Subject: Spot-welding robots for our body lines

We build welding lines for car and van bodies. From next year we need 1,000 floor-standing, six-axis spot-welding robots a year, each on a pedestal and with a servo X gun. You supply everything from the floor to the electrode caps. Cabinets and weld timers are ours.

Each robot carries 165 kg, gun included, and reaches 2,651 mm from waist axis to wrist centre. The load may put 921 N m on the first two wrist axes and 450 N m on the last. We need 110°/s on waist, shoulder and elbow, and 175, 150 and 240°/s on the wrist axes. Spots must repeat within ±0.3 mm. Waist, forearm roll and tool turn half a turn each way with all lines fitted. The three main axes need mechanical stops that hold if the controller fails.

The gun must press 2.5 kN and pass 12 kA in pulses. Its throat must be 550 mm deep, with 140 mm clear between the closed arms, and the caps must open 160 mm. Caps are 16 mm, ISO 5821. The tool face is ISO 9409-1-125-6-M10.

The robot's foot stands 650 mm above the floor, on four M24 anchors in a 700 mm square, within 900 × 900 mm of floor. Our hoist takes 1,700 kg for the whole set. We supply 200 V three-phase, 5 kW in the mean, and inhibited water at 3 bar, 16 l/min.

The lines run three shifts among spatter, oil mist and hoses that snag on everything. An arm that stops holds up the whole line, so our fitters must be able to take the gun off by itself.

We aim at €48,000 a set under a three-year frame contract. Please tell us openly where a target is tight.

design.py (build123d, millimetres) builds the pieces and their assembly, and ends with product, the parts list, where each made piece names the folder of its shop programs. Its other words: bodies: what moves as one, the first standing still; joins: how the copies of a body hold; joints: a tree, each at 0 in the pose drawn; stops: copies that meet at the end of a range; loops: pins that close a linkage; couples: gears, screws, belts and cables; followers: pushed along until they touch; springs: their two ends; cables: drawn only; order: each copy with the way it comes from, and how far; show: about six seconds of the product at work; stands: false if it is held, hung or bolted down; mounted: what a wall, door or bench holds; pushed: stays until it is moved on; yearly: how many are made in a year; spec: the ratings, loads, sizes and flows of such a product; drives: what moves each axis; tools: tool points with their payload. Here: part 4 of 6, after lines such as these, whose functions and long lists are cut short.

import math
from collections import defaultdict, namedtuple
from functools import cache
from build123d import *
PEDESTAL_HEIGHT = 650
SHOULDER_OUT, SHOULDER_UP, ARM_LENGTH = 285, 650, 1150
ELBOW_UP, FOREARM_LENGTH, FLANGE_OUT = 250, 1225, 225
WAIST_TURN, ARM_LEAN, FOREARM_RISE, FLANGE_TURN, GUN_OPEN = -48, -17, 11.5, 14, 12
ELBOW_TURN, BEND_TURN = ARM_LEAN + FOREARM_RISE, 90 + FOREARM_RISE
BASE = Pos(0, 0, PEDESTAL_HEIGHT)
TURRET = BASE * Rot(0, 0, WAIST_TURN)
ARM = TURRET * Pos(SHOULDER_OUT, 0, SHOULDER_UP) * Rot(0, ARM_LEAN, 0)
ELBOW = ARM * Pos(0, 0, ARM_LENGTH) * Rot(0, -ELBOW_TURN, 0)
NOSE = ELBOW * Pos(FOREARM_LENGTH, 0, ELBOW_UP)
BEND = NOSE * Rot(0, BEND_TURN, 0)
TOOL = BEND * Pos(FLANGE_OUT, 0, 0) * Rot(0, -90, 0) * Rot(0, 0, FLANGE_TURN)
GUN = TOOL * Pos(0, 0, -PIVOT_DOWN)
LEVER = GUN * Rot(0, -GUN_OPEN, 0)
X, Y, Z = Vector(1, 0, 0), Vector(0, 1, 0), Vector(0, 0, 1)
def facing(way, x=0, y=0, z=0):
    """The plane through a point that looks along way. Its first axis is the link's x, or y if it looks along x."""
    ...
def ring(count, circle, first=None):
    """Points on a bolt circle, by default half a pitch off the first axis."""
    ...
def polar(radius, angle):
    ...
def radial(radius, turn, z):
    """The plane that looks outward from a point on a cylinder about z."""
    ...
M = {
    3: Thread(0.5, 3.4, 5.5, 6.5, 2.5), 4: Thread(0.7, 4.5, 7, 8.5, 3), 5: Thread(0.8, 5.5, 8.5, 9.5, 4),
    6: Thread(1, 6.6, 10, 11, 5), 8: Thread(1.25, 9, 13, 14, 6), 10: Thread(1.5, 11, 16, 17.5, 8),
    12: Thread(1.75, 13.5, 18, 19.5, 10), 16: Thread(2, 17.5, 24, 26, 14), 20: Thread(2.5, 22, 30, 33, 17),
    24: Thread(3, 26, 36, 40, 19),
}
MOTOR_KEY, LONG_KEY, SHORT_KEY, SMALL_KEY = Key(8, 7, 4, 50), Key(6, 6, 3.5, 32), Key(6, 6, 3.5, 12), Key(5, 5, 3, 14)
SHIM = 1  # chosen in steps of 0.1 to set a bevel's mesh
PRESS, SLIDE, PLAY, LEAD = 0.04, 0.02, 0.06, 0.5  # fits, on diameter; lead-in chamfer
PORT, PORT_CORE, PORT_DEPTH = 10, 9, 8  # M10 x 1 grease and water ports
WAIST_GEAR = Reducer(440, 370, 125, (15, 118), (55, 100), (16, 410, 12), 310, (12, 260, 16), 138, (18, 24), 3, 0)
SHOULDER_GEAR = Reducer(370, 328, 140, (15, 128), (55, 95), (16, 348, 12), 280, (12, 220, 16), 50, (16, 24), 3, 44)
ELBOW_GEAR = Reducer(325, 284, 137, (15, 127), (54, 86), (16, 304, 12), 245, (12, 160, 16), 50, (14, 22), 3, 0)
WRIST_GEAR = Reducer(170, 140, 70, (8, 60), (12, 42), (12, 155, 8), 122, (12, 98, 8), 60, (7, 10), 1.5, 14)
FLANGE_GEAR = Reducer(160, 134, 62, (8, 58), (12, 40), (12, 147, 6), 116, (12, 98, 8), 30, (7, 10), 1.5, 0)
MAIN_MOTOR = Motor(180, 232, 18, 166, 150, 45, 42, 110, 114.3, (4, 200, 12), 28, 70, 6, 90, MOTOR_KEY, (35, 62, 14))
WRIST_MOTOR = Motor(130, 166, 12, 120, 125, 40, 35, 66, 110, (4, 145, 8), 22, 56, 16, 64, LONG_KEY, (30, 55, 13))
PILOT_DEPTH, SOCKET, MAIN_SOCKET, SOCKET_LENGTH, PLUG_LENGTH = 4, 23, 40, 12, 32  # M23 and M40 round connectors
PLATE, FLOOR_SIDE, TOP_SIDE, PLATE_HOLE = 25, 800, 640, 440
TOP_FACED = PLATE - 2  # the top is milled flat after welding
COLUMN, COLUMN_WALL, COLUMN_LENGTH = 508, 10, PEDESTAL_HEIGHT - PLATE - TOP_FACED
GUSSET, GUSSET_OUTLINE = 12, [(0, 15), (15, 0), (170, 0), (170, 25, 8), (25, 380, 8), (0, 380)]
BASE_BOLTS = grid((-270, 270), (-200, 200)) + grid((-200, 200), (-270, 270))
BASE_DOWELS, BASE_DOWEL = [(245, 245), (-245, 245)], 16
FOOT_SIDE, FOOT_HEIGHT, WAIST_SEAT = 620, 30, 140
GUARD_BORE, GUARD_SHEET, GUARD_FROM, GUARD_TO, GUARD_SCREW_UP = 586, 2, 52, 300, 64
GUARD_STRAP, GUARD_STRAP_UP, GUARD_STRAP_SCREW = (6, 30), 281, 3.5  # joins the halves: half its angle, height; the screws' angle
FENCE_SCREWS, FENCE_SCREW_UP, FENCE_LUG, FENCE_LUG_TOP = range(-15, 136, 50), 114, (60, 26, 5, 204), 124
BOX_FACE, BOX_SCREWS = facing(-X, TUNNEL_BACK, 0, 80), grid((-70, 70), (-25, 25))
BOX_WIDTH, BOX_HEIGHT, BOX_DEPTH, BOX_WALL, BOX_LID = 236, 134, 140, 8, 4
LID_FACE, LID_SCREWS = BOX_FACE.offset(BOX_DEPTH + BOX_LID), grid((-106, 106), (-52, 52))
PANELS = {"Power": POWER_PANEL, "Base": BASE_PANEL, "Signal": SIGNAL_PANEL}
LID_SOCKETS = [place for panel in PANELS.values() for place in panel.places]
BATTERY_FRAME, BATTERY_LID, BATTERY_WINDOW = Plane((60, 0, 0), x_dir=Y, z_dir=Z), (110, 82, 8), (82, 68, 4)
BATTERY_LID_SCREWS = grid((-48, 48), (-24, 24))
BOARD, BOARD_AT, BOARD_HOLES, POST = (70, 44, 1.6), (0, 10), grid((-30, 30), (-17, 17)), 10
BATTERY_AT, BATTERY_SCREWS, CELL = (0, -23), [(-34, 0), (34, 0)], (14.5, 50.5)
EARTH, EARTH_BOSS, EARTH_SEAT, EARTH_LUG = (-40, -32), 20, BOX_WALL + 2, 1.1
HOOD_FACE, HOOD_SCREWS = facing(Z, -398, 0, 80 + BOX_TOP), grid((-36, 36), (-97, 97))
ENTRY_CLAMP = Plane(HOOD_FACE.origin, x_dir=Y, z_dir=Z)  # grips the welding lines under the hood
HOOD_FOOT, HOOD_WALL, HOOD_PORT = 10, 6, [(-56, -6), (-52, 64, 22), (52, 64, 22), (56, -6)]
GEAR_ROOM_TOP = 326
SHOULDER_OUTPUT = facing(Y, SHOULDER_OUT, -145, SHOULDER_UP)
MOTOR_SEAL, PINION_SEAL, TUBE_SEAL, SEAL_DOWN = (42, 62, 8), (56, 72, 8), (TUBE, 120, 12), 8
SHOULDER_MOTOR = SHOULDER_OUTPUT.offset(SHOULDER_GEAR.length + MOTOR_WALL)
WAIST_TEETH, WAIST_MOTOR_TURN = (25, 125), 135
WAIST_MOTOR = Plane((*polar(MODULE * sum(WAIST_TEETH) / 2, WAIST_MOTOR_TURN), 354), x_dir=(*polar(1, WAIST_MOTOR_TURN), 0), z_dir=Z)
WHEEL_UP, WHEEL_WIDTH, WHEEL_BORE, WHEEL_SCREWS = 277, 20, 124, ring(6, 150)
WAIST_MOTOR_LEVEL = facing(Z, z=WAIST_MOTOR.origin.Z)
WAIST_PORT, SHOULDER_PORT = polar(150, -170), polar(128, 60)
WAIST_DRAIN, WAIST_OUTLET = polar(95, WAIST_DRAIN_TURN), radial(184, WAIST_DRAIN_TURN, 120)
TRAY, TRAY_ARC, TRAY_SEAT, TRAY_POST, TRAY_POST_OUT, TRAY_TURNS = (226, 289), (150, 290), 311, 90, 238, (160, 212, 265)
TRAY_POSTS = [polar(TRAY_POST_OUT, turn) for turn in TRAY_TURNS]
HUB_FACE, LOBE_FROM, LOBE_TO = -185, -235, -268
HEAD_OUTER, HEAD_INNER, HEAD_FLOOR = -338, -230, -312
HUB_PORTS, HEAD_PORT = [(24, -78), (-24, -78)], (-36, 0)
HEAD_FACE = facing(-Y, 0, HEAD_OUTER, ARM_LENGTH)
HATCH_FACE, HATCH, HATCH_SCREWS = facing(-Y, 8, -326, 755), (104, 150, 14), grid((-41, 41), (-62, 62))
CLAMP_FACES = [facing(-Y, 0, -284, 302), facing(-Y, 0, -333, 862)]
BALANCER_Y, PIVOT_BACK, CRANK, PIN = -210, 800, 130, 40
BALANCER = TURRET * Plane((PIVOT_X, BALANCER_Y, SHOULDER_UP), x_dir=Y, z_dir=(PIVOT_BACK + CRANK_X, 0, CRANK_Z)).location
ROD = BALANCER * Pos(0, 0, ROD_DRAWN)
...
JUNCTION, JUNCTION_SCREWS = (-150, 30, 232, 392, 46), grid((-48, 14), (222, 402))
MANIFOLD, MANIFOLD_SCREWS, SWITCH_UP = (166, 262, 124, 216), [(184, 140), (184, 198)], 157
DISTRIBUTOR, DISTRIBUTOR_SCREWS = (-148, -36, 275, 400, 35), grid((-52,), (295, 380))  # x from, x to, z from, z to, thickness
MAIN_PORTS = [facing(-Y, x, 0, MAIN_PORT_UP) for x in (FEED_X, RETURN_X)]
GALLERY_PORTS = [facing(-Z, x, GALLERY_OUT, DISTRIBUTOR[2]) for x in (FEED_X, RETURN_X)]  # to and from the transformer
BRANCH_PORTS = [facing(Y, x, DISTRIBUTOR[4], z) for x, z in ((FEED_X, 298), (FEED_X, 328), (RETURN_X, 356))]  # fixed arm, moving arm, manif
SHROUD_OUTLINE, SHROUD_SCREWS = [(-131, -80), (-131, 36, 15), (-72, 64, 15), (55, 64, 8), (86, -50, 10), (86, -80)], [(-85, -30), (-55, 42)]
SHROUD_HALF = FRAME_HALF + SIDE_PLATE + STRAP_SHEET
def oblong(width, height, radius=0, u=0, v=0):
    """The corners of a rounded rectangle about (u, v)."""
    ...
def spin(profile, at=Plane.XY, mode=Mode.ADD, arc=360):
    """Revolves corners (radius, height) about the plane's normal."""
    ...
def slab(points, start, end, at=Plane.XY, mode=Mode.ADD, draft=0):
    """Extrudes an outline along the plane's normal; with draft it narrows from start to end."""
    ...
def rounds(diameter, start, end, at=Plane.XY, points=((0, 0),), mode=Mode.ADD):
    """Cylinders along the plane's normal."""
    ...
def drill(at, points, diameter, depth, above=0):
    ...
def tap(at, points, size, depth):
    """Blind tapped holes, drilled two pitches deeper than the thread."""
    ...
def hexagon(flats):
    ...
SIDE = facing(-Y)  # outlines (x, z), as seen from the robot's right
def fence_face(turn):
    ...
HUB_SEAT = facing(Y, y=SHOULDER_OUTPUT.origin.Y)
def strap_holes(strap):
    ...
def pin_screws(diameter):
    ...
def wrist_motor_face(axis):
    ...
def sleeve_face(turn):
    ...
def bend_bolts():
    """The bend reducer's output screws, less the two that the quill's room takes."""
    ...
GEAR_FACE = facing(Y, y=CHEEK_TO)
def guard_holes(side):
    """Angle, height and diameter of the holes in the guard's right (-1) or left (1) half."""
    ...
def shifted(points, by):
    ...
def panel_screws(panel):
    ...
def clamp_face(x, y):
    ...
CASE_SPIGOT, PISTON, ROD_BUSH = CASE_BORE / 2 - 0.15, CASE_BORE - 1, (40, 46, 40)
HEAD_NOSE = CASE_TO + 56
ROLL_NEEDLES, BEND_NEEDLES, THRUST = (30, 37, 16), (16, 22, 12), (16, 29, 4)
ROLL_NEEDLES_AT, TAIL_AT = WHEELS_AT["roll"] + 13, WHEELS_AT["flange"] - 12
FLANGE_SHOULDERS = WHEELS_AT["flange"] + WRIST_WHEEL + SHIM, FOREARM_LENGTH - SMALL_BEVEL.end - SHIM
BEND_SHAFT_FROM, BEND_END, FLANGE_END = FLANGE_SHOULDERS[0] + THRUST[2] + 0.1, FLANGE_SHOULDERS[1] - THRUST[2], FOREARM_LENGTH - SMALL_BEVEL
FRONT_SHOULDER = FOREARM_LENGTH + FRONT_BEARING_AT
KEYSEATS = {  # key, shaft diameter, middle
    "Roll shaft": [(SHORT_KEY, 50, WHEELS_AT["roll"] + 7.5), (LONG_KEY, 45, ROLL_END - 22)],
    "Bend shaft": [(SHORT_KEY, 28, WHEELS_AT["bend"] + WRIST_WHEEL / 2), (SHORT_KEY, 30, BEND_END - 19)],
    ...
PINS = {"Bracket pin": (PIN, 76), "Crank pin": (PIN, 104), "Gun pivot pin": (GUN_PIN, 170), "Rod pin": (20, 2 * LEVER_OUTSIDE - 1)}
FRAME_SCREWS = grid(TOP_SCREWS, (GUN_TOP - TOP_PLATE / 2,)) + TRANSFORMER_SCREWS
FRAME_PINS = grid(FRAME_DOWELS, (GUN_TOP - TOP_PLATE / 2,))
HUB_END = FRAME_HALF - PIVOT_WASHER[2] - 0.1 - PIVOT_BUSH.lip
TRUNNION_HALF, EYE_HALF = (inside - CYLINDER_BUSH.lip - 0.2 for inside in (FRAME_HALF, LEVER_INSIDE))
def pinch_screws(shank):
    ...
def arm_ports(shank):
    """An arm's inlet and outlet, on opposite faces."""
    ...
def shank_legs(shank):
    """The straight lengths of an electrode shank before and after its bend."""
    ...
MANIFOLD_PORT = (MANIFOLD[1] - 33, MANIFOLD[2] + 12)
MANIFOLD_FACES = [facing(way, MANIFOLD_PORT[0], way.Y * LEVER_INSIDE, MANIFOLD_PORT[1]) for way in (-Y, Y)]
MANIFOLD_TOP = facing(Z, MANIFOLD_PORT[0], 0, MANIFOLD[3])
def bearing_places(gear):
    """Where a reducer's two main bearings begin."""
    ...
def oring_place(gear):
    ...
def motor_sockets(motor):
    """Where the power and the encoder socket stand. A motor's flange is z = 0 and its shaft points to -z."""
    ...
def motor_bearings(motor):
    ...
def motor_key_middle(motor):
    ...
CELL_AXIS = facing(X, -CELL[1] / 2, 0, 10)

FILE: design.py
def make_line_coupling():
    with BuildPart() as coupling:
        spin([(0, -40), (COUPLING / 2, -40, -1), (COUPLING / 2, 0), (30, 0), (30, 36, -3), (0, 36)])
        slab(oblong(80, 80, 6), 0, 8)
        drill(Plane.XY, COUPLING_SCREWS, M[5].clear, 0, 8)
    return coupling.part


def make_gun_cylinder():
    with BuildPart() as cylinder:
        slab(oblong(100, 100, -12), -25, 200)
        rounds(84, -50, 240)
        rounds(36, -TRUNNION_HALF, TRUNNION_HALF, facing(X))
        rounds(CYLINDER_BUSH.bore - SLIDE, -FRAME_HALF - 18, FRAME_HALF + 18, facing(X))
        rounds(SOCKET, 0, SOCKET_LENGTH, CYLINDER_SOCKET)
        drill(facing(Z, z=240), [(0, 0)], 30 + PLAY, 180)
    return cylinder.part


CYLINDER_SOCKET = facing(Y, 0, 50, 60)


def make_gun_rod():
    """About the middle of its eye."""
    with BuildPart() as rod:
        rounds(30, -290, 0)
        rounds(46, -EYE_HALF, EYE_HALF, facing(X))
        drill(facing(X), [(0, 0)], CYLINDER_BUSH.outside, EYE_HALF, EYE_HALF)
    return rod.part


def make_transformer():
    x0, x1, z0, z1 = TRANSFORMER
    with BuildPart() as transformer:
        slab(oblong(x1 - x0, z1 - z0, 8, (x0 + x1) / 2, (z0 + z1) / 2), -FRAME_HALF, FRAME_HALF, SIDE)
        for way in (Y, -Y):
            for x, z in TRANSFORMER_SCREWS:
                tap(facing(way, x, way.Y * FRAME_HALF, z), [(0, 0)], 10, 23)
    return transformer.part


def make_terminal(length, holes, diameter):
    """A secondary terminal that hangs from the transformer."""
    with BuildPart() as terminal:
        slab(oblong(CONDUCTOR[0], length, 0, 0, TRANSFORMER[2] - length / 2), 0, CONDUCTOR[2])
        drill(Plane.XY, holes, diameter, 0, CONDUCTOR[2])
    return terminal.part


TERMINAL_HOLES = [(0, CONDUCTOR_TOPS[0] - down) for down in CONDUCTOR_SCREWS], shifted(SHUNT_SCREWS, (0, SHUNT_FACES[0].origin.Z))


def make_shunt_end():
    """Where the shunt's foils are pressed and welded solid."""
    with BuildPart() as end:
        slab(oblong(*SHUNT_END[:2]), 0, SHUNT_END[2])
        drill(Plane.XY, SHUNT_SCREWS, M[8].clear, 0, SHUNT_END[2])
    return end.part


def make_cooling_tube(shank):
    """As it lies in its shank; it ends 3 short of the cap's floor."""
    down, out = TIP_DOWN + ARM_END + SHANK_SEAT, abs(shank - TIP_X) - CAP_LENGTH + 7
    with BuildPart() as tube:
        with BuildLine(Plane.XZ) as path:
            FilletPolyline((0, TUBE_SEAT_UP - SHANK_SEAT - 1), (0, -down), (out, -down), radius=SHANK_BEND)
        with BuildSketch(Plane.XY.offset(TUBE_SEAT_UP - SHANK_SEAT - 1)):
            Circle((COOLING_TUBE + PRESS) / 2)
            Circle(COOLING_BORE / 2, mode=Mode.SUBTRACT)
        sweep(path=path.wire())
    return tube.part


def make_junction_box():
    x0, x1, z0, z1, depth = JUNCTION
    with BuildPart() as box:
        slab(oblong(x1 - x0, z1 - z0, 10, (x0 + x1) / 2, (z0 + z1) / 2), 0, depth)
        fillet(box.faces().sort_by(Axis.Z)[-1].edges(), 5)
        slab(oblong(84, z1 - z0 + 40, 5, -17, (z0 + z1) / 2), 0, 3)
        drill(Plane.XY, JUNCTION_SCREWS, M[6].clear, 0, 3)
    return box.part


def make_shank_oring():
    with BuildPart() as oring:
        Torus(14.25, 1.25)
    return oring.part


def make_water_elbow():
    with BuildPart() as elbow:
        rounds(PORT, -7, 0)
        slab(oblong(14, 14, -2), 0, 20)
        rounds(11, 0, 20, facing(Y, z=12))
        drill(facing(Z, z=17), [(0, 0)], 7, 24)
        drill(facing(Y, 0, 20, 12), [(0, 0)], 6, 20)
    return elbow.part


def make_hose_nipple(thread, length, flats, hose, bore):
    with BuildPart() as nipple:
        rounds(thread, -length, 0)
        slab(hexagon(flats), 0, 6)
        rounds(hose + 1, 6, NIPPLE)
        drill(Plane.XY, [(0, 0)], bore, length, NIPPLE)
    return nipple.part


NIPPLE = 24
SWITCH_PLUG = Plane((0, 0, 80), x_dir=X, z_dir=(0, -0.5, 0.866))


def make_flow_switch():
    with BuildPart() as switch:
        rounds(PORT, -7, 0)
        rounds(4, MANIFOLD_PORT[0] - MANIFOLD[1], 0)  # the probe ends in the middle of the stream
        slab(hexagon(30), 0, 12)
        spin([(0, 12), (14, 12), (14, 60), (18, 64), (18, 92, 5), (0, 92)])
        spin([(0, 0), (13, 0), (13, 20), (19, 26), (19, 66, 8), (0, 66)], SWITCH_PLUG)
    return switch.part


CAP_SECTION = [(6, 0), (CAP / 2, 0), (CAP / 2, CAP_LENGTH - 5, 4), (3, CAP_LENGTH), (0, CAP_LENGTH), (0, 10), (5.5, 10)]


# ================================================================ where each copy goes, in the order of assembly
# Screws are of grade 12.9, and those without a lock nut or spring washer are set with threadlocker, as is the rod eye
# Flat joint faces of the grease rooms, and threads that open into grease or water, get liquid gasket
PLACES, BODIES, JOINS, SCREWS = defaultdict(list), defaultdict(list), [], {}


def point_in(frame, *point):
    return list((frame * Pos(*point)).position)


def way_in(frame, way):
    return list((frame * Pos(way)).position - frame.position)


def on(frame, plane, points=None):
    """A plane of a link as a place, or the places of points on it."""
    place = frame * plane.location
    return place if points is None else [place * Pos(u, v) for u, v in points]


def last(name):
    return f"{name}-{len(PLACES[name])}"


def put(name, body, places, way=Z, travel=60, **joins):
    """A step: copies of a piece come from way, in the first copy's own coordinates. joins: kind=copies."""
    places, names = places if isinstance(places, list) else [places], []
    for place in places:
        PLACES[name].append(place)
        names.append(last(name))
        JOINS.extend([last(name), other, kind] for kind, others in joins.items() for other in others.split(", "))
    BODIES[body] += names
    return {"put": names, "from": way_in(places[0], way), "travel": travel}


def together(*steps):
    return {**steps[0], "put": [name for step in steps for name in step["put"]]}


def group(name, steps, frame, way, travel, **words):
    """Builds a group aside and puts it in."""
    return [{"group": name, "steps": steps}, {"put": ["@" + name], "from": way_in(frame, way), "travel": travel, **words}]


def screws(size, length, body, places):
    SCREWS[f"Screw M{size}x{length}"] = {"bought": f"ISO4762 M{size}x{length}", "finish": "blackened steel"}
    return put(f"Screw M{size}x{length}", body, places, Z, length + 2)


def bolts(pattern, length, body, place):
    count, circle, size = pattern
    return screws(size, length, body, on(place, Plane.XY, ring(count, circle)))


def one_by_one(step):
    return [{**step, "put": [name]} for name in step["put"]]


def up(place, z):
    return place * Pos(0, 0, z)


def flipped(place, z=0):
    return on(place, facing(-Z, z=z))


def bearing(name, place, way, shaft, housing, travel=60):
    """shaft, housing: each ring's body, and the copy that it is pressed to."""
    rings = (("inner", shaft), ("outer", housing))
    return together(*(put(f"Bearing {name} {side} ring", body, place, way, travel, **dict(zip(["press"], tight))) for side, (body, *tight) in rings))


def reducer(name, gear, place, case, carrier, shaft, way=Z, travel=160, carrier_turn=0, shaft_turn=0):
    return together(
        put(f"{name} reducer case", case, place, way, travel),
        put(f"{name} main bearing", case, [up(place, z + 0.025) for z in bearing_places(gear)]),
        put(f"{name} lip seal", case, up(place, gear.case[0])),
        put(f"{name} O ring", case, up(place, oring_place(gear))),
        put(f"{name} reducer carrier", carrier, place * Rot(0, 0, carrier_turn)),
        put(f"{name} reducer input", shaft, place * Rot(0, 0, shaft_turn)),
    )


def key(size, diameter, middle, body, place):
    return put(f"Key {size.width}x{size.height}x{size.length}", body, place * Pos(diameter / 2, 0, middle), X, 6)


def keys(name, body, place, which=(0, 1)):
    return [key(*KEYSEATS[name][k], body, place) for k in which]


PLUGS = {}
MOTOR_BEARINGS = {"bend": ["bend motor bearings"] * 2, "flange": ["flange motor front bearing", "flange motor rear bearing"]}


def motor(axis, size, place, body, turn=0, pinion=None):
    """A servo motor with its key, its pinion and its two plugs."""
    name, rotor, shaft = "Main motor" if size is MAIN_MOTOR else "Wrist motor", f"{axis} rotor", place * Rot(0, 0, turn)
    steps = [
        together(
            *(put(f"{name} {part}", body, place) for part in ("stator", "brake", "encoder")),
            *(put(f"{name} bearing", ring_body, up(place, z)) for ring_body, z in zip(MOTOR_BEARINGS.get(axis, [body] * 2), motor_bearings(size))),
            put(f"{name} rotor", rotor, shaft),
        ),
        key(size.key, size.shaft, motor_key_middle(size), rotor, shaft),
    ]
    if pinion:
        steps += [
            put(pinion, rotor, up(shaft, -size.reach), -Z, 80),
            put("Shaft end washer", rotor, flipped(shaft, -size.reach)),
            screws(6, 16, rotor, flipped(shaft, -size.reach - 3)),
        ]
    PLUGS[axis] = [on(place, socket) for socket in motor_sockets(size)]
    return [
        *group(f"{axis} motor", steps, place, Z, 120 if size is MAIN_MOTOR else 80),
        bolts(size.bolts, 35 if size is MAIN_MOTOR else 22, body, up(place, size.plate)),
        *[put(plug, body, socket, Z, 120 if axis == "elbow" else 14) for plug, socket in zip(("Main motor plug" if size is MAIN_MOTOR else "Motor plug", "Encoder plug"), PLUGS[axis])],
    ]


def pin(name, body, place):
    return [put(name, body, place, Z, PINS[name][1] + 5), screws(6, 16, body, on(place, facing(Z, z=8), pin_screws(PINS[name][0])))]


def clamp(insert, length, body, place):
    strap = INSERTS[insert][0]
    name = "Wide clamp" if strap is WIDE_CLAMP else "Small clamp"
    return [
        put(insert, body, place),
        put(name, body, place, clamp=last(insert)),
        screws(strap.thread, length, body, on(place, facing(Z, z=STRAP_SHEET), strap_holes(strap))),
    ]


def bolted_clamp(insert, length, body, place):
    """A clamp on a sheet bracket, with lock nuts behind it."""
    strap = INSERTS[insert][0]
    nuts = on(place, facing(-Z, z=-BRACKET_SHEET), strap_holes(strap))
    return [*clamp(insert, length, body, place), put(f"Lock nut M{strap.thread}", body, nuts, Z, 16)]


def hanger(grommet, body, place):
    return [
        put("Harness hanger", body, place),
        screws(8, 20, body, on(place, facing(Z, z=GROMMET_WALL), HANGER_SCREWS)),
        put(grommet, body, up(place, HANGER[-1][1] + GROMMET_WALL), Z, 30),
    ]


def in_mesh(turn, toward, teeth):
    """How far a gear is turned to mesh with one that is turned so; toward: where it lies from that one."""
    return toward + 180 + 180 / teeth[0] + (toward - turn) * teeth[1] / teeth[0]


def pedestal_steps():
    gussets = [Rot(0, 0, turn) * on(Pos(COLUMN / 2, GUSSET / 2, PLATE), SIDE) for turn in range(45, 360, 90)]
    return [
        {"put": put("Floor plate", "base", Pos())["put"]},
        put("Column", "base", Pos(0, 0, PLATE), weld="Floor plate-1"),  # MAG fillet welds
        *[put("Gusset", "base", place, X + Y, weld="Floor plate-1, Column-1") for place in gussets],
        put("Pedestal top", "base", up(BASE, -TOP_FACED), weld="Column-1"),
        put("Base dowel", "base", on(BASE, facing(Z, z=-TOP_FACED), BASE_DOWELS), press="Pedestal top-1"),
    ]


def dog_steps():
    dog = on(BASE, DOG_FLOOR) * Pos(DOG_TRAVEL, 0)
    steps = [put("Stop dog", "stop dog", dog)]
    for end in DOG_ENDS:
        seat = on(dog, end.offset(-CRUSH_SEAT))
        steps += [
            put("Crush tube", "stop dog", seat, glue="Stop dog-1"),  # retaining compound; the load only presses it home
            put("Dog pad", "stop dog", up(seat, CRUSH_TUBE[2]), press=last("Crush tube")),
        ]
    return [
        *group("dog", steps, BASE, Z, 80),
        put("Dog keeper", "base", on(BASE, KEEPER_FACE)),
        screws(12, 40, "base", on(BASE, KEEPER_FACE.offset(KEEPER[2]), KEEPER_SCREWS)),
    ]


def waist_steps():
    seat, drive = up(TURRET, WAIST_SEAT), on(TURRET, WAIST_MOTOR)
    hanging = lambda z, points: [on(TURRET, facing(-Z, x, y, z)) for x, y in points]
    return [
        *group("waist", [
            put("Turret", "turret", TURRET),
            put("Tube seal", "turret", flipped(TURRET, GEAR_ROOM_TOP + TUBE_SEAL[2]), Z, 120, press="Turret-1"),
            *group("waist gearing", [
                reducer("Waist", WAIST_GEAR, seat, "turret", "base", "centre gear", carrier_turn=-WAIST_TURN),
                put("Centre gear", "centre gear", up(TURRET, WHEEL_UP)),
                screws(8, 30, "centre gear", on(TURRET, facing(Z, z=WHEEL_UP + WHEEL_WIDTH), WHEEL_SCREWS)),
            ], BASE, -Z, 100),
            screws(12, 65, "turret", hanging(STRIKER_TOP, [p for p in ring(*WAIST_GEAR.case_bolts[:2]) if p not in STRIKER_BOLTS])),
            put("Base dowel", "turret", on(TURRET, facing(Z, z=STRIKER_TOP - STRIKER_DOWEL_IN), STRIKER_DOWELS), -Z, press="Waist reducer case-1"),
            put("Stop striker", "turret", up(TURRET, STRIKER_TOP), -Z),
            screws(12, 65 + STRIKER_FOOT, "turret", hanging(STRIKER_TOP - STRIKER_FOOT, STRIKER_BOLTS)),
            put("Tray post", "turret", hanging(TRAY_SEAT, TRAY_POSTS), Z, 140),
            put("Line tray", "turret", up(TURRET, TRAY_SEAT - TRAY_POST - BRACKET_SHEET), -Z, 90),
            screws(8, 16, "turret", hanging(TRAY_SEAT - TRAY_POST - BRACKET_SHEET, TRAY_POSTS)),
            *group("foot", [
                put("Base", "base", BASE),
                put("Cable tube", "base", BASE, press="Base-1"),
                *dog_steps(),
                put("Line fence", "base", BASE, Z, 140),
                *[put("Button screw", "base", on(BASE, fence_face(turn).offset(GUARD_SHEET)), Z, 14) for turn in FENCE_SCREWS],
                put("Grease plug", "base", on(BASE, WAIST_OUTLET), Z, 20),
            ], BASE, -Z, 230),
            bolts(WAIST_GEAR.output_bolts, 60, "base", flipped(BASE, WAIST_SEAT - 34)),
        ], BASE, Z, 100),
        *one_by_one(screws(20, 55, "base", on(BASE, facing(Z, z=FOOT_HEIGHT), BASE_BOLTS))),
        *box_steps(),
        *hanger("Trunk grommet", "turret", on(TURRET, HANGER_FEET[0])),
        put("Balancer bracket", "turret", TURRET, Z, 20),
        *[screws(16, grip + 24, "turret", on(TURRET, facing(Z, z=BRACKET_SEAT + grip), points)) for grip, points in BRACKET_GRIPS.items()],
        *clamp("Hose insert", 10, "turret", on(TURRET, BRACKET_CLAMP)),
        put("Pinion seal", "turret", flipped(drive, -SEAL_DOWN), -Z, press="Turret-1"),
        *motor("waist", MAIN_MOTOR, drive * Rot(0, 0, -90), "turret", in_mesh(0, WAIST_MOTOR_TURN, WAIST_TEETH) - WAIST_MOTOR_TURN + 90, "Waist pinion"),
        put("Grease plug", "turret", on(TURRET, WAIST_MOTOR_LEVEL, [WAIST_PORT])),
    ]


def guard_steps():
    """The halves go on from the sides, once the welding lines are laid."""
    def fastened(side, height, length):
        return [screws(6, length, "base", on(BASE, radial(GUARD_BORE / 2 + GUARD_SHEET, turn, z))) for turn, z, _ in guard_holes(side) if z == height]

    return [
        *group("right guard", [
            put("Waist guard", "base", BASE),
            put("Guard strap", "base", [BASE, BASE * Rot(0, 0, 180)]),
            *fastened(-1, GUARD_STRAP_UP, 8),
        ], BASE, -Y, 340),
        *fastened(-1, GUARD_SCREW_UP, 12),
        put("Left waist guard", "base", BASE, Y, 300),
        *fastened(1, GUARD_SCREW_UP, 12),
        *fastened(1, GUARD_STRAP_UP, 8),
    ]


def shoulder_steps():
    seat, drive = on(TURRET, SHOULDER_OUTPUT), on(TURRET, SHOULDER_MOTOR)
    return [
        *group("lower arm", [
            put("Lower arm", "arm", ARM),
            put("Stop pin", "arm", [on(ARM, face) for face in BUFFER_SEATS]),
            *[put("Stop buffer", "arm", on(ARM, face), press=f"Stop pin-{k}") for k, face in enumerate(BUFFER_SEATS, 1)],
            screws(16, 90, "arm", [on(ARM, face.offset(BUFFER_GRIP)) for face in BUFFER_SEATS]),
            reducer("Shoulder", SHOULDER_GEAR, seat, "turret", "arm", "shoulder rotor", carrier_turn=ARM_LEAN, shaft_turn=180),
            bolts(SHOULDER_GEAR.output_bolts, 120, "arm", on(ARM, HUB_SEAT.offset(SHOULDER_GEAR.length - SHOULDER_GEAR.sunk))),
        ], TURRET, -Y, 200),
        bolts(SHOULDER_GEAR.case_bolts, 100, "turret", drive),
        put("Motor seal", "turret", flipped(drive, -SEAL_DOWN), -Z, 120, press="Turret-1"),
        put("Grease plug", "turret", on(drive, Plane.XY, [SHOULDER_PORT])),
        *motor("shoulder", MAIN_MOTOR, drive * Rot(0, 0, 180), "turret"),
        put("Grease plug", "arm", on(ARM, SIDE.offset(1 - HUB_FACE), HUB_PORTS), Z, 20),
    ]


def elbow_steps():
    seat, drive = on(ELBOW, ELBOW_OUTPUT), on(ELBOW, ELBOW_MOTOR)
    return [
        *group("elbow", [
            put("Elbow housing", "elbow", ELBOW),
            reducer("Elbow", ELBOW_GEAR, seat, "elbow", "arm", "elbow rotor", -Z, carrier_turn=ELBOW_TURN, shaft_turn=90),
            bolts(ELBOW_GEAR.case_bolts, 50, "elbow", flipped(seat, ELBOW_GEAR.flange[0])),
        ], ARM, Y, 100),
        bolts(ELBOW_GEAR.output_bolts, 70, "arm", on(ARM, facing(-Y, 0, HEAD_FLOOR, ARM_LENGTH))),
        put("Motor seal", "elbow", flipped(drive, -SEAL_DOWN), -Z, press="Elbow housing-1"),
        put("Grease plug", "elbow", on(drive, facing(Z, z=2), ELBOW_PORTS)),
        put("Grease plug", "elbow", [on(ELBOW, facing(-X, GEAR_CASE_BACK - 2, y, ELBOW_UP + z)) for y, z in GEAR_CASE_PORTS]),
        put("Grease plug", "arm", on(ARM, HEAD_FACE.offset(-15), [HEAD_PORT])),
        *motor("elbow", MAIN_MOTOR, drive * Rot(0, 0, 90), "elbow"),
    ]


FOREARM = on(ELBOW, facing(X, z=ELBOW_UP))
HALF_PITCH = 180 / SMALL_BEVEL.teeth
CROSS_TURN = in_mesh(HALF_PITCH - BEND_TURN, 0, (CROSS_TEETH, CROSS_TEETH))


def cross_shaft_steps(body, place, housing):
    return [
        *group(body, [
            put("Cross shaft", body, place),
            bearing("7202", up(place, CROSS_BEARINGS[0]), -Z, (body, last("Cross shaft")), housing),
            put("Ring spacer", housing[0], up(place, CROSS_BEARINGS[1] - RING_SPACER[2])),
            bearing("7202", up(place, CROSS_BEARINGS[1]), Z, (body, last("Cross shaft")), housing),
            put("Shim 15", body, up(place, SMALL_BEVEL.end), -Z),
            *keys("Cross shaft", body, place, [0]),
        ], place, Z, 80),
        put("Circlip 35", housing[0], up(place, CIRCLIP_AT + 0.05), Z, 40),
    ]


def cross_gear_steps(body, place, copy):
    return [
        put("Gear spacer", body, up(place, CIRCLIP_AT)),
        *keys("Cross shaft", body, place, [1]),
        put("Cross gear", body, up(place, CROSS_GEAR_AT), press=copy),
    ]

def wrist_steps():
    first, second = on(NOSE, facing(Y)) * Rot(0, 0, HALF_PITCH), on(BEND, facing(Y, CROSS_OUT)) * Rot(0, 0, CROSS_TURN)
    third, bend_input = on(BEND, facing(X, CROSS_OUT)) * Rot(0, 0, HALF_PITCH - CROSS_TURN), on(NOSE, SIDE) * Rot(0, 0, 180 / LARGE_BEVEL.teeth)
    flange_seat, cover, cap = on(BEND, FLANGE_OUTPUT), on(BEND, GEAR_FACE), on(BEND, CHEEK_FACE)
    return [
        put("Wrist nose", "nose", NOSE),
        put("Grease plug", "nose", on(NOSE, NOSE_PORT)),
        *cross_shaft_steps("first cross shaft", first, ("nose", "Wrist nose-1")),
        put("Small bevel", "first cross shaft", first, -Z, 90, press="Cross shaft-1"),
        bearing("6910", on(NOSE, facing(Y, y=CHEEK_FROM)), Z, ("nose", "Wrist nose-1"), ("bend", "Bend housing-1")),
        *group("bend body", [
            put("Bend housing", "bend", BEND),
            put("Grease plug", "bend", on(BEND, BEVEL_PORT)),
            *cross_shaft_steps("second cross shaft", second, ("bend", "Bend housing-1")),
            {"put": put("Small bevel", "second cross shaft", second, press="Cross shaft-2")["put"], "path": [way_in(BEND, Y * -20), way_in(BEND, X * 120)]},
            *group("flange gearing", [
                reducer("Flange", FLANGE_GEAR, flange_seat, "bend", "gun", "flange input", carrier_turn=FLANGE_TURN, shaft_turn=CROSS_TURN - HALF_PITCH),
                key(SMALL_KEY, SMALL_BEVEL.bore, SMALL_BEVEL.front + BEVEL_KEY_IN, "flange input", third),
                put("Small bevel", "flange input", third, -Z, press="Flange reducer input-1"),
            ], BEND, X, 90),
            bolts(FLANGE_GEAR.case_bolts, 35, "bend", flipped(flange_seat, FLANGE_GEAR.flange[0])),
        ], BEND, Y, 180),
        *cross_gear_steps("first cross shaft", first, "Cross shaft-1"),
        *cross_gear_steps("second cross shaft", second, "Cross shaft-2"),
        put("Sealing cap", "bend", on(BEND, RAM_HOLE.offset(-RAM_CAP[1])), press="Bend housing-1"),
        put("Gear cover", "bend", cover),
        screws(5, 16, "bend", on(cover, facing(Z, z=6), GEAR_COVER_SCREWS)),
        put("Grease plug", "bend", on(cover, facing(Z, z=GEAR_COVER), COVER_PORTS)),
        *[put("Dowel", "nose", on(NOSE, face.offset(-10), WRIST_DOWELS), press="Wrist nose-1") for face in (BEND_OUTPUT, ROLL_OUTPUT)],
        *group("bend gearing", [
            reducer("Wrist", WRIST_GEAR, on(BEND, BEND_OUTPUT), "bend", "nose", "bend input", carrier_turn=BEND_TURN, shaft_turn=BEND_TURN + 180 / LARGE_BEVEL.teeth),
            *group("bend input", [put("Bend input shaft", "bend input", bend_input, press="Wrist reducer input-1"), *keys("Bend input shaft", "bend input", bend_input)], NOSE, Y, 90),
            put("Large bevel", "bend input", bend_input, -Z, press="Bend input shaft-1"),
        ], NOSE, -Y, 80),
        screws(8, 70, "nose", on(NOSE, BEND_OUTPUT.offset(WRIST_GEAR.length - WRIST_GEAR.sunk), bend_bolts())),
        put("Dowel", "bend", on(BEND, LEG_FACE.offset(-9), LEG_DOWELS), press="Bend housing-1"),
        put("Wrist cheek", "bend", BEND, -Y, 80),
        screws(10, 30, "bend", on(BEND, LEG_FACE.offset(LEG_GRIP), LEG_SCREWS)),
        bolts(WRIST_GEAR.case_bolts, 45, "bend", up(cap, -9)),
        put("Bend cap", "bend", cap),
        screws(5, 16, "bend", on(cap, facing(Z, z=6), CAP_SCREWS)),
        put("Grease plug", "bend", on(cap, facing(Z, z=13), [CAP_PORT])),
    ]


def forearm_steps():
    apex, seat = on(NOSE, facing(-X)), on(NOSE, ROLL_OUTPUT)
    steps = group("forearm", [
        *wrist_steps(),
        *group("inner shaft", [
            put("Flange shaft", "flange shaft", FOREARM),
            put("Shim 15", "flange shaft", up(FOREARM, FLANGE_SHOULDERS[1]), Z, 90),
            *keys("Flange shaft", "flange shaft", FOREARM, [1]),
            put("Small bevel", "flange shaft", apex, -Z, 90, press="Flange shaft-1"),
            bearing("6901", up(FOREARM, FRONT_SHOULDER), Z, ("flange shaft", "Flange shaft-1"), ("nose",)),
            put("Thrust bearing", "flange shaft", up(FOREARM, BEND_END + 0.05), -Z, 960),
        ], NOSE, -X, 290),
        *group("middle shaft", [
            put("Bend shaft", "bend shaft", FOREARM),
            put("Needle cup 16", "bend shaft", up(FOREARM, BEND_END - BEND_NEEDLES[2]), press="Bend shaft-1"),
            *group("quill", [
                put("Pinion quill", "nose", apex, press="Wrist nose-1"),
                *[bearing("6906", up(apex, z), way, ("bend shaft", "Bend shaft-1"), ("nose", "Pinion quill-1"), 110) for z, way in zip(QUILL_BEARINGS, (-Z, Z))],
            ], NOSE, X, 210),
            put("Shim 30", "bend shaft", up(apex, LARGE_BEVEL.end), -Z),
            *keys("Bend shaft", "bend shaft", FOREARM, [1]),
            put("Large bevel", "bend shaft", apex, -Z, press="Bend shaft-1"),
        ], NOSE, -X, 980),
        reducer("Wrist", WRIST_GEAR, seat, "elbow", "nose", "roll shaft", travel=780),
        bolts(WRIST_GEAR.output_bolts, 70, "nose", up(seat, WRIST_GEAR.length - WRIST_GEAR.sunk)),
        *group("outer shaft", [
            put("Roll shaft", "roll shaft", FOREARM),
            put("Needle cup 30", "roll shaft", up(FOREARM, ROLL_NEEDLES_AT), -Z, press="Roll shaft-1"),
            *keys("Roll shaft", "roll shaft", FOREARM, [1]),
        ], NOSE, -X, 750),
        *group("forearm tube", [
            put("Forearm", "elbow", FOREARM),
            put("Roll seal", "elbow", up(FOREARM, ROLL_WALL - ROLL_SEAL[2]), press="Forearm-1"),
            *[put("Grease plug", "elbow", on(FOREARM, face)) for face in ROLL_PORTS],
        ], FOREARM, -Z, 730),
        *one_by_one(bolts(WRIST_GEAR.case_bolts, 80, "elbow", flipped(FOREARM, BELL_FROM))),
        bearing("6910", up(FOREARM, ROLL_BEARING_AT), -Z, ("roll shaft", "Roll shaft-1"), ("elbow", "Forearm-1"), 100),
        put("Circlip 72", "elbow", flipped(FOREARM, ROLL_BEARING_AT - 0.05), Z, 100),
        put("Wheel spacer", "roll shaft", flipped(FOREARM, ROLL_BEARING_AT), Z, 100),
        *keys("Roll shaft", "roll shaft", FOREARM, [0]),
        put("Roll wheel", "roll shaft", up(FOREARM, WHEELS_AT["roll"]), -Z, 70, press="Roll shaft-1"),
        *keys("Bend shaft", "bend shaft", FOREARM, [0]),
        put("Bend wheel", "bend shaft", up(FOREARM, WHEELS_AT["bend"]), -Z, 70, press="Bend shaft-1"),
        put("Thrust bearing", "thrust ring", up(FOREARM, FLANGE_SHOULDERS[0] + 0.1), -Z),
        put("Shim 15", "flange shaft", up(FOREARM, FLANGE_SHOULDERS[0] - SHIM), -Z),
        *keys("Flange shaft", "flange shaft", FOREARM, [0]),
        put("Flange wheel", "flange shaft", up(FOREARM, WHEELS_AT["flange"]), -Z, press="Flange shaft-1"),
        put("Tail spacer", "flange shaft", up(FOREARM, TAIL_AT + BEARINGS["6002"][2]), -Z),
        bearing("6002", up(FOREARM, TAIL_AT), -Z, ("flange shaft", "Flange shaft-1"), ("elbow",)),
    ], ELBOW, X, 110)
    steps += one_by_one(screws(12, 40, "elbow", on(FOREARM, facing(Z, z=FOREARM_FROM + FOREARM_FLANGE), FOREARM_SCREWS)))
    for axis, toward in WRIST_MOTORS.items():
        steps += motor(axis, WRIST_MOTOR, on(ELBOW, wrist_motor_face(axis)), "elbow", -in_mesh(0, toward, WRIST_TEETH), f"{axis.title()} pinion")
    return steps


def balancer_steps():
    eye, across = up(ROD, PIVOT_BACK - CRANK), facing(X, -BEARINGS["5008"][2] / 2)
    swing = {"at": point_in(ARM, -CRANK, BALANCER_Y, 0), "axis": way_in(ARM, Y), "angle": 30}
    return [
        *group("balancer", [
            put("Balancer head", "balancer", BALANCER),
            put("Bush 40", "balancer", up(BALANCER, HEAD_NOSE - ROD_BUSH[2]), press="Balancer head-1"),
            put("Balancer rod", "balancer rod", ROD, -Z, 160),
            # A press holds the springs at their fitted length until the foot and its jacking screws take over
            *[put(f"{name.title()} spring", "balancer", up(ROD, PISTON_FACE + spring.step), -Z, 400) for name, spring in SPRINGS.items()],
            put("Balancer piston", "balancer rod", ROD, -Z),
            put("Lock nut M20", "balancer rod", flipped(ROD, ROD_FROM - 20)),
            {"put": put("Guide ring", "balancer rod", up(ROD, GUIDE_GROOVE[1] + 0.15))["put"], "in_place": "wound"},
            put("Balancer case", "balancer", BALANCER, -Z, 420),
            screws(8, 35, "balancer", on(BALANCER, facing(Z, z=CASE_TO + CASE_END), CASE_SCREWS)),
            put("Balancer foot", "balancer", BALANCER, -Z),
            screws(8, 35, "balancer", on(BALANCER, facing(-Z, z=CASE_FROM - CASE_END), CASE_SCREWS)),
            put("Rod eye", "balancer rod", eye),
            bearing("5008", on(BALANCER, across), Z, ("turret",), ("balancer", "Balancer foot-1")),
            bearing("5008", on(eye, across), Z, ("arm",), ("balancer rod", "Rod eye-1")),
            *[
                put(name, body, on(place, facing(way, way.X * BEARINGS["5008"][2] / 2)))
                for name, body, place in zip(PIN_SPACERS, ("turret", "arm"), (BALANCER, eye)) for way in (X, -X)
            ],
        ], TURRET, Vector(-0.836, 0, 0.549), 200, turn=swing),
        *pin("Crank pin", "arm", on(ARM, PIN_FACES[1])),
        *pin("Bracket pin", "turret", on(TURRET, PIN_FACES[0])),
        *[put("Grease nipple", body, on(frame, face.offset(8))) for body, frame, face in zip(("turret", "arm"), (TURRET, ARM), PIN_FACES)],
        screws(16, 20, "balancer", on(BALANCER, facing(-Z, z=CASE_FROM - CASE_END), JACKS)),
    ]


LID = on(BASE, LID_FACE)
BATTERY_LID_PLACE = on(LID, BATTERY_FRAME)
BOARD_PLACE, BATTERY_PLACE = flipped(BATTERY_LID_PLACE * Pos(*BOARD_AT), -POST), flipped(BATTERY_LID_PLACE * Pos(*BATTERY_AT))
EARTH_PLACE = on(BASE, BOX_FACE) * Pos(*EARTH, EARTH_SEAT)


def box_steps():
    return [
        put("Connector box", "base", on(BASE, BOX_FACE)),
        screws(8, 22, "base", on(BASE, BOX_FACE.offset(BOX_WALL), BOX_SCREWS)),
        put("Trunk grommet", "base", on(BASE, BOX_FACE.offset(BOX_WALL), [BOX_GROMMET]), Z, 150),
        put("Earth lug", "base", EARTH_PLACE, Z, 150),
        *sprung_screws(30, "base", [up(EARTH_PLACE, EARTH_LUG)]),
        *group("connector panel", [
            put("Connector plate", "base", up(LID, -BOX_LID)),
            *[put(f"{name} socket", "base", on(LID, Plane.XY, panel.places)) for name, panel in PANELS.items()],
            *[screws(panel.thread, 2 * panel.thread, "base", on(LID, facing(Z, z=3), panel_screws(panel))) for panel in PANELS.values()],
        ], LID, Z, 60),
        screws(5, 12, "base", on(LID, Plane.XY, LID_SCREWS)),
        *group("battery", [
            put("Battery lid", "base", BATTERY_LID_PLACE),
            put("Board post", "base", on(BOARD_PLACE, facing(Z, z=-POST), BOARD_HOLES)),
            put("Battery board", "base", BOARD_PLACE),
            screws(3, 6, "base", on(BOARD_PLACE, facing(Z, z=BOARD[2]), BOARD_HOLES)),
            put("Holder", "base", BATTERY_PLACE),
            screws(3, 6, "base", on(BATTERY_PLACE, facing(Z, z=3), BATTERY_SCREWS)),
            put("Encoder battery", "base", on(BATTERY_PLACE, CELL_AXIS), Y, 20, snap="Holder-1"),
        ], LID, Z, 60),
        screws(4, 8, "base", on(BATTERY_LID_PLACE, facing(Z, z=BOX_LID), BATTERY_LID_SCREWS)),
        *[put(f"{name} plug", "base", on(LID, facing(Z, z=3), panel.places)) for name, panel in PANELS.items()],
        *clamp("Entry insert", 12, "base", on(BASE, ENTRY_CLAMP)),
        put("Line hood", "base", on(BASE, HOOD_FACE), Z, 70),
        screws(6, 20, "base", on(BASE, HOOD_FACE.offset(HOOD_FOOT), HOOD_SCREWS)),
    ]


def water_ports(frame, faces):
    """The places of hose elbows that point up."""
    return [on(frame, face) * Rot(0, 0, 180 * (face.z_dir.Y > 0)) for face in faces]


def sprung_screws(length, body, places):
    return [put("Disc washer", body, places, Z, 10), screws(8, length, body, [up(place, DISC_SPRING[2]) for place in places])]


def shunt_steps(body, place):
    return [put("Shunt end", body, place, Z, 30), *sprung_screws(35, body, on(place, facing(Z, z=SHUNT_END[2]), SHUNT_SCREWS))]


def electrode_steps(side, body, frame, x):
    down, out = shank_legs(x)
    shank = frame * Pos(x, 0, ARM_END + SHANK_SEAT) * Rot(0, 0, 180 * (x > 0))
    tip = on(shank, facing(X, SHANK_BEND + out, 0, -down - SHANK_BEND))
    return [
        put("Shank O ring", body, up(shank, 1), -Z),
        put(f"{side} shank", body, shank, -Z, clamp=f"{side} arm-1"),
        screws(8, 35, body, on(frame, SIDE.offset(PINCH_GRIP), pinch_screws(x))),
        {"put": put(f"{side} cooling tube", body, shank, press=f"{side} arm-1")["put"], "in_place": "threaded"},
        put("Cap adaptor", body, tip, Z, 14),
        put("Electrode cap", body, up(tip, ADAPTOR), Z, 12, press=last("Cap adaptor")),  # a self-holding taper
        *[put("Water elbow", body, place) for place in water_ports(frame, arm_ports(x))],
    ]


TOOL_FACE = on(TOOL, facing(-Z)) * Rot(0, 0, 90)
MANIFOLD_INLETS, MANIFOLD_OUTLET = [place * Rot(0, 0, 180) for place in water_ports(GUN, MANIFOLD_FACES)], on(GUN, MANIFOLD_TOP)
FLOW_SWITCH = on(GUN, facing(X, MANIFOLD[1], 0, SWITCH_UP))
DISTRIBUTOR_PLACE = GUN * Pos(0, FRAME_HALF + SIDE_PLATE)
MAIN_NIPPLES, GALLERY_NIPPLES = ([on(DISTRIBUTOR_PLACE, face) for face in faces] for faces in (MAIN_PORTS, GALLERY_PORTS))
BRANCH_ELBOWS = [on(DISTRIBUTOR_PLACE, face) * Rot(0, 0, turn) for face, turn in zip(BRANCH_PORTS, (0, -90, -90))]


def gun_steps():
    near, far, packing = (lambda y: on(GUN, SIDE.offset(y))), (lambda y: on(GUN, facing(Y, y=y))), GUN_ARM / 2 + INSULATOR
    behind = lambda points: [(u, -v) for u, v in points]
    outside, top = FRAME_HALF + SIDE_PLATE, up(GUN, GUN_TOP)
    return [
        put("Gun top", "gun", top, -Z),
        put("Tool dowel", "gun", on(top, facing(Z, z=-11), TOP_DOWELS), press="Gun top-1"),
        put("Far side plate", "gun", near(-outside), -Z),
        put("Bush 20", "gun", on(CYLINDER, facing(-X, FRAME_HALF)), press="Far side plate-1"),
        together(
            put("Transformer", "gun", GUN, -Y, 150),
            put("Long terminal", "gun", on(GUN, facing(X, FIXED_FACE + CONDUCTOR[2]))),
            put("Short terminal", "gun", on(GUN, facing(X, SHUNT_FACES[0].origin.X - CONDUCTOR[2]))),
        ),
        screws(10, 30, "gun", on(far(outside - 11), Plane.XY, behind(FRAME_SCREWS))),
        put("Arm block", "gun", near(-FRAME_HALF), Z, 150),
        put("Arm insulator", "gun", near(-packing), Z, 120),
        *group("fixed arm", [
            put("Fixed arm", "gun", GUN),
            put("Bolt insulator", "gun", on(near(-GUN_ARM / 2), Plane.XY, FIXED_BOLTS)),
        ], GUN, -Y, 120),
        put("Conductor block", "gun", on(GUN, facing(X, FIXED_FACE, 0, CONDUCTOR_TOPS[0])), -X, 100),
        *sprung_screws(45, "gun", on(GUN, facing(X, FIXED_FACE + 2 * CONDUCTOR[2]), TERMINAL_HOLES[0])),
        *shunt_steps("gun", on(GUN, SHUNT_FACES[0])),
        put("Arm insulator", "gun", near(GUN_ARM / 2)),
        put("Arm block", "gun", near(packing)),
        *group("cylinder", [
            together(put("Gun cylinder", "cylinder", CYLINDER), put("Gun rod", "gun rod", up(CYLINDER, ROD_EYE.length))),
            *[put("Bush 20", "gun rod", on(CYLINDER, facing(way, way.X * EYE_HALF, 0, ROD_EYE.length)), press="Gun rod-1") for way in (X, -X)],
        ], GUN, -Y, 170),
        put("Motor plug", "cylinder", on(CYLINDER, CYLINDER_SOCKET), Z, 14),
        *group("moving arm", [
            put("Moving arm", "lever", LEVER),
            put("Shunt block", "lever", on(LEVER, facing(X, MOVING_FACE - SHUNT_BLOCK[2], 0, CONDUCTOR_TOPS[1])), -Z),
            *sprung_screws(55, "lever", on(LEVER, facing(-X, MOVING_FACE - SHUNT_BLOCK[2], 0, CONDUCTOR_TOPS[1]), [(0, down) for down in CONDUCTOR_SCREWS])),
            put("Bolt insulator", "lever", on(LEVER, SIDE.offset(-GUN_ARM / 2), LEVER_BOLTS)),
            put("Lever insulator", "lever", on(LEVER, SIDE.offset(-LEVER_INSIDE)), -Z),
            put("Lever insulator", "lever", on(LEVER, SIDE.offset(GUN_ARM / 2))),
            put("Far lever plate", "lever", on(LEVER, SIDE.offset(-LEVER_OUTSIDE)), -Z),
            put("Pivot hub", "lever", on(LEVER, SIDE), Z, 100, press="Far lever plate-1"),
            put("Water manifold", "lever", GUN, -Y),
            put("Near lever plate", "lever", on(LEVER, SIDE.offset(LEVER_INSIDE)), press="Pivot hub-1"),
            put("Lever dowel", "lever", on(LEVER, SIDE.offset(-LEVER_OUTSIDE), LEVER_DOWELS), Z, 90, press="Moving arm-1"),
            screws(12, 90, "lever", on(LEVER, SIDE.offset(LEVER_OUTSIDE), LEVER_BOLTS)),
            screws(8, 90, "lever", on(far(LEVER_OUTSIDE), Plane.XY, behind(MANIFOLD_SCREWS))),
            *[put("Bush 30", "lever", side(HUB_END), press="Pivot hub-1") for side in (near, far)],
            *[put("Water elbow", "lever", place) for place in (*MANIFOLD_INLETS, MANIFOLD_OUTLET)],
            put("Flow switch", "lever", FLOW_SWITCH),
        ], GUN, X, 200),
        *shunt_steps("lever", on(LEVER, SHUNT_FACES[1])),
        *[put("Pivot washer", "gun", side(FRAME_HALF - PIVOT_WASHER[2]), X, 120) for side in (near, far)],
        *group("near side", [
            put("Near side plate", "gun", near(FRAME_HALF)),
            put("Bush 20", "gun", on(CYLINDER, facing(X, -FRAME_HALF)), press="Near side plate-1"),
        ], GUN, -Y, 60),
        screws(10, 30, "gun", on(near(outside - 11), Plane.XY, FRAME_SCREWS)),
        put("Frame dowel", "gun", on(near(outside - 40), Plane.XY, FRAME_PINS), press="Gun top-1"),
        put("Frame dowel", "gun", on(far(outside - 40), Plane.XY, behind(FRAME_PINS)), press="Gun top-1"),
        put("Insulating dowel", "gun", on(near(1 - outside), Plane.XY, FIXED_DOWELS), Z, 180, press="Fixed arm-1"),
        screws(12, 160, "gun", on(near(outside - 12), Plane.XY, FIXED_BOLTS)),
        *pin("Gun pivot pin", "gun", far(outside)),
        put("Grease nipple", "gun", far(outside + 8)),
        *pin("Rod pin", "lever", on(LEVER, SIDE.offset(LEVER_OUTSIDE)) * Pos(*ROD_PIN)),
        *group("distributor", [
            put("Water distributor", "gun", DISTRIBUTOR_PLACE),
            put("Main nipple", "gun", MAIN_NIPPLES),
            put("Hose nipple", "gun", GALLERY_NIPPLES),
            put("Water elbow", "gun", BRANCH_ELBOWS),
        ], GUN, Y, 60),
        screws(6, 45, "gun", on(far(outside + DISTRIBUTOR[4]), Plane.XY, behind(DISTRIBUTOR_SCREWS))),
        put("Junction box", "gun", near(outside)),
        screws(6, 12, "gun", on(near(outside + 3), Plane.XY, JUNCTION_SCREWS)),
        put("Shunt shroud", "gun", GUN, -Z, 520),
        screws(6, 12, "gun", on(near(SHROUD_HALF), Plane.XY, SHROUD_SCREWS)),
        screws(6, 12, "gun", on(far(SHROUD_HALF), Plane.XY, behind(SHROUD_SCREWS))),
        *electrode_steps("Fixed", "gun", GUN, FIXED_SHANK),
        *electrode_steps("Moving", "lever", LEVER, MOVING_SHANK),
    ]


def tool_steps():
    return [
        put("Tool flange", "gun", up(TOOL_FACE, -20)),
        put("Grease plug", "gun", on(TOOL_FACE, facing(Z, z=-8), [FLANGE_PORT])),
        bolts(FLANGE_GEAR.output_bolts, 25, "gun", up(TOOL_FACE, -9)),
        put("Dowel", "gun", on(TOOL_FACE, facing(Z, z=-29), FLANGE_DOWEL), press="Tool flange-1"),
        put("Tool dowel", "gun", on(TOOL_FACE, facing(Z, z=-9), TOOL_DOWELS), press="Tool flange-1"),
        *group("tool spacer", [
            put("Spacer flange", "gun", up(TOOL, -SPACER_PLATE)),
            put("Spacer web", "gun", [on(TOOL, facing(way, way.X * WEB_OUT, 0, -SPACER_HEIGHT / 2)) for way in (X, -X)], -Y, weld="Spacer flange-1"),
            put("Spacer foot", "gun", up(TOOL, -SPACER_HEIGHT), -Z, weld="Spacer web-1, Spacer web-2"),
        ], TOOL, -Z, 30),
        screws(10, 25, "gun", on(TOOL_FACE, facing(Z, z=SPACER_PLATE), TOOL_BOLTS)),
        *group("gun", gun_steps(), TOOL, -Z, 30),
        *[
            {"put": screws(12, 35, "gun", GUN * Pos(x, y, GUN_TOP + SPACER_PLATE))["put"], "path": [way_in(TOOL, Z * (SPACER_HEIGHT + 22)), way_in(TOOL, Y * 3 * y)]}
            for x, y in TOP_BOLTS
        ],
    ]


def dress_steps():
    stay = on(ELBOW, STAY_PAD)
    sleeve_screws = [on(FOREARM, sleeve_face(side + turn).offset(SLEEVE_WALL)) for side in (0, 180) for turn in SLEEVE_SCREWS]
    return [
        put("Branch grommet", "arm", [on(ARM, face) for face in ARM_GROMMETS], Z, 50),
        *hanger("Branch grommet", "elbow", on(ELBOW, HANGER_FEET[1])),
        put("Arm hatch", "arm", on(ARM, HATCH_FACE)),
        screws(5, 10, "arm", on(ARM, HATCH_FACE.offset(STRAP_SHEET), HATCH_SCREWS)),
        *[step for face in CLAMP_FACES for step in clamp("Wide insert", 12, "arm", on(ARM, face))],
        put("Left sleeve", "elbow", FOREARM, X, 150),
        put("Right sleeve", "elbow", FOREARM * Rot(0, 0, 180), X, 150),
        *[step for place in sleeve_screws for step in (put("Large washer", "elbow", place, Z, 20), screws(6, 12, "elbow", up(place, 1.6)))],
        {"put": put("Sleeve band", "elbow", up(FOREARM, SLEEVE_PROFILE[-1][1] - 15), clamp="Left sleeve-1, Right sleeve-1")["put"], "in_place": "wound"},
        put("Clamp stay", "elbow", stay),
        screws(8, 12, "elbow", on(stay, facing(Z, z=BRACKET_SHEET), STAY_SCREWS)),
        *bolted_clamp("Wide insert", 20, "elbow", stay * Pos(*STAY_CLAMP, BRACKET_SHEET) * Rot(0, 0, 180)),
        put("Coupling bracket", "elbow", ELBOW, Y),
        screws(6, 10, "elbow", on(ELBOW, COUPLING_PAD.offset(BRACKET_SHEET), COUPLING_PAD_SCREWS)),
        put("Line coupling", "elbow", on(ELBOW, COUPLING_FACE)),
        screws(5, 20, "elbow", on(ELBOW, COUPLING_FACE.offset(8), COUPLING_SCREWS)),
        put("Lock nut M5", "elbow", on(on(ELBOW, COUPLING_FACE), facing(-Z, z=-BRACKET_SHEET), COUPLING_SCREWS), Z, 16),
        *group("roll bracket", [
            put("Roll bracket", "nose", NOSE),
            *[step for x in ROLL_CLAMPS for step in bolted_clamp("Bundle insert", 16, "nose", on(NOSE, clamp_face(x, ROLL_BRACKET[0][1])))],
        ], NOSE, Y, 60),
        screws(6, 12, "nose", on(NOSE, NOSE_PAD.offset(BRACKET_SHEET), NOSE_PAD_SCREWS)),
        put("Bend bracket", "bend", BEND, Y),
        screws(6, 10, "bend", on(BEND, GEAR_FACE.offset(GEAR_COVER + BRACKET_SHEET), BEND_BRACKET_SCREWS)),
        *bolted_clamp("Bundle insert", 16, "bend", on(BEND, clamp_face(BEND_CLAMP, BEND_BRACKET[-1][1]))),
    ]


ORDER = [
    *pedestal_steps(), *waist_steps(), *shoulder_steps(), *elbow_steps(), *forearm_steps(), *balancer_steps(),
    *guard_steps(), *tool_steps(), *dress_steps(),
]


# ================================================================ cables and hoses
FRAMES = {"base": BASE, "turret": TURRET, "arm": ARM, "elbow": ELBOW, "nose": NOSE, "bend": BEND, "gun": GUN, "lever": GUN}


def via(body, *points, frame=None):
    """Corners of a cable's way, in a link's frame."""
    return [(body, ((frame or FRAMES[body]) * Pos(*point)).position) for point in points]


def out_of(body, place, start, *further):
    """The way out of a plug, along its axis."""
    return via(body, *((0, 0, start + z) for z in (0, *further)), frame=place)


def beside(corners, u, v):
    """The way of one strand of a bundle: u to the left of its middle and v above it, where it begins."""
    ways = [(b - a).normalized() for (_, a), (_, b) in zip(corners, corners[1:])]
    left = (Z if abs(ways[0].Z) < 0.9 else X).cross(ways[0]).normalized()
    offset, moved = left * u + ways[0].cross(left) * v, []
    for (body, point), before, after in zip(corners, ways[:1] + ways, ways + ways[-1:]):
        offset -= before * (offset.dot(before + after) / before.dot(before + after))
        moved.append((body, point + offset))
    return moved


def cable(diameter, finish, corners, radius=150):
    """A cable that rounds each corner of its way with that radius, or as widely as the way allows."""
    legs = [b - a for (_, a), (_, b) in zip(corners, corners[1:])]
    ways = [leg.normalized() for leg in legs]
    tangents = [0, *(math.tan(math.radians(a.get_angle(b)) / 2) for a, b in zip(ways, ways[1:])), 0]
    room = [0.98 * leg.length / max(a + b, 0.001) for leg, a, b in zip(legs, tangents, tangents[1:])]
    through = [(*corners[0], ways[0])]
    for k, (body, point) in enumerate(corners[1:-1]):
        back = min(radius, room[k], room[k + 1]) * tangents[k + 1]
        through += [(body, point - ways[k] * back, ways[k]), (body, point + ways[k + 1] * back, ways[k + 1])]
    through.append((*corners[-1], ways[-1]))
    kept = through[:1] + [b for a, b in zip(through, through[1:-1]) if min((b[1] - a[1]).length, (b[1] - through[-1][1]).length) > 8] + through[-1:]
    return {"d": diameter, "finish": finish, "through": [[body, list(point), list(way)] for body, point, way in kept]}


BLACK, GREY, RED, HOSE_BLUE, WRAP = "black rubber", "#6e6c68 rubber", "#a8202c rubber", "#1c2f66 rubber", "#3c3936 rubber"
PLUG_END = SOCKET_LENGTH + PLUG_LENGTH


def harness():
    """A power and brake cable and an encoder cable from the base's sockets to each motor."""
    level, (low, high) = BOX_FACE.origin.Z - BOX_GROMMET[1], (face.origin.Z for face in ARM_GROMMETS)
    behind = HANGER_FEET[1].origin.X
    # The trunk lies in a bow inside the base, and is drawn 60 mm through the box's grommet to take the connector plate off
    waist = via("base", (-362, 0, level), (-280, 0, level), (-172, 0, 44), (-100, 120, 32), (0, 0, 72)) + via("turret", (0, 0, 520))
    # Between grommets the shoulder's loop is 1,120 long and spans 790 at most; the elbow's is 770 long and spans 510
    arm = (
        via("turret", (-60, 80, 740), (-190, 190, 890), (-150, 190, 1080))
        + via("arm", (0, 65, low), (0, -130, low), (0, -275, high - 130), (0, -275, high), (0, -85, high), (-150, -80, high - 70), (-310, -85, high + 60))
        + via("elbow", (behind - 90, -135, -130), (behind, -135, 0), (behind, 75, 0))
    )
    wrist = arm + via("elbow", (behind + 10, 50, 170))
    branches = {
        "waist": via("turret", (10, 60, 670), (90, 230, 670)),
        "shoulder": via("turret", (-10, 90, 650)),
        "elbow": arm + via("elbow", (-150, 75, -220)),
        **{axis: wrist for axis in WRIST_MOTORS},
    }
    # Where each power and encoder cable lies in the bundle that climbs the arm
    in_arm = {"elbow": [(-9.5, 0), (3.4, 3.1)], "roll": [polar(13.5, 58), polar(16.5, 100)], "bend": [(13.5, 0), (3.4, -3.1)], "flange": [polar(13.5, -58), polar(16.5, -100)]}
    cables = []
    for k, (axis, branch) in enumerate(branches.items()):
        # diameter, socket, angle, and radius at the socket and in the trunk
        power = (20, 0, 120 * k, 11.7, 11.7) if k < 3 else (12, 1, 120 * k + 60, 8, 18.5)
        encoder = 6, 2, 120 * k + (32 if k < 3 else -32), 9, 22.5
        for n, (diameter, socket, turn, narrow, wide) in enumerate((power, encoder)):
            start = out_of("base", flipped(LID * Pos(*LID_SOCKETS[socket]) * Pos(*polar(narrow, -turn))), 14, 26)
            trunk, rest = (beside(waist + branch, *lay) for lay in (polar(wide, turn), in_arm[axis][n] if axis in in_arm else polar(wide, turn)))
            end = out_of(branch[-1][0], PLUGS[axis][n], PLUG_END, 75)[::-1]
            cables.append(cable(diameter, BLACK, start + trunk[: len(waist)] + rest[len(waist) :] + end, 65))
    return cables

def round_waist(radius, side, hole, on_tray):
    """From the floor through the hood, round the waist and back in a U, and up through the turret."""
    level = ENTRY_CLAMP.origin.Z + WIDE_CLAMP.height / 2
    start = via("base", (-900, 3 * side, 22 - PEDESTAL_HEIGHT), (-720 + side, 3 * side, 22 - PEDESTAL_HEIGHT), (-640, side, -300), (-620, side, level), (-300, side, level))
    lower = via("base", (*polar(radius, 150), level), *((*polar(radius, turn), 98) for turn in range(130, 29, -20)))
    end = math.degrees(math.atan2(hole[1], hole[0])) + 360
    run = [(turn, *(on_tray if turn < TRAY_ARC[1] else (radius, 240))) for turn in range(30 - WAIST_TURN, int(end) - 17, 20)]
    upper = via("turret", *((*polar(out, turn), z) for turn, out, z in run), (*hole, 240), (*hole, 430))
    return start + lower + upper


def lashing(body, at, diameter, z=0):
    """Once round a bundle, with a short tail."""
    r = diameter / 2
    return via(body, *((u, v, z) for u, v in ((r, 0), (r, r), (-r, r), (-r, -r), (r, -r), (r, 12))), frame=on(FRAMES[body], at))
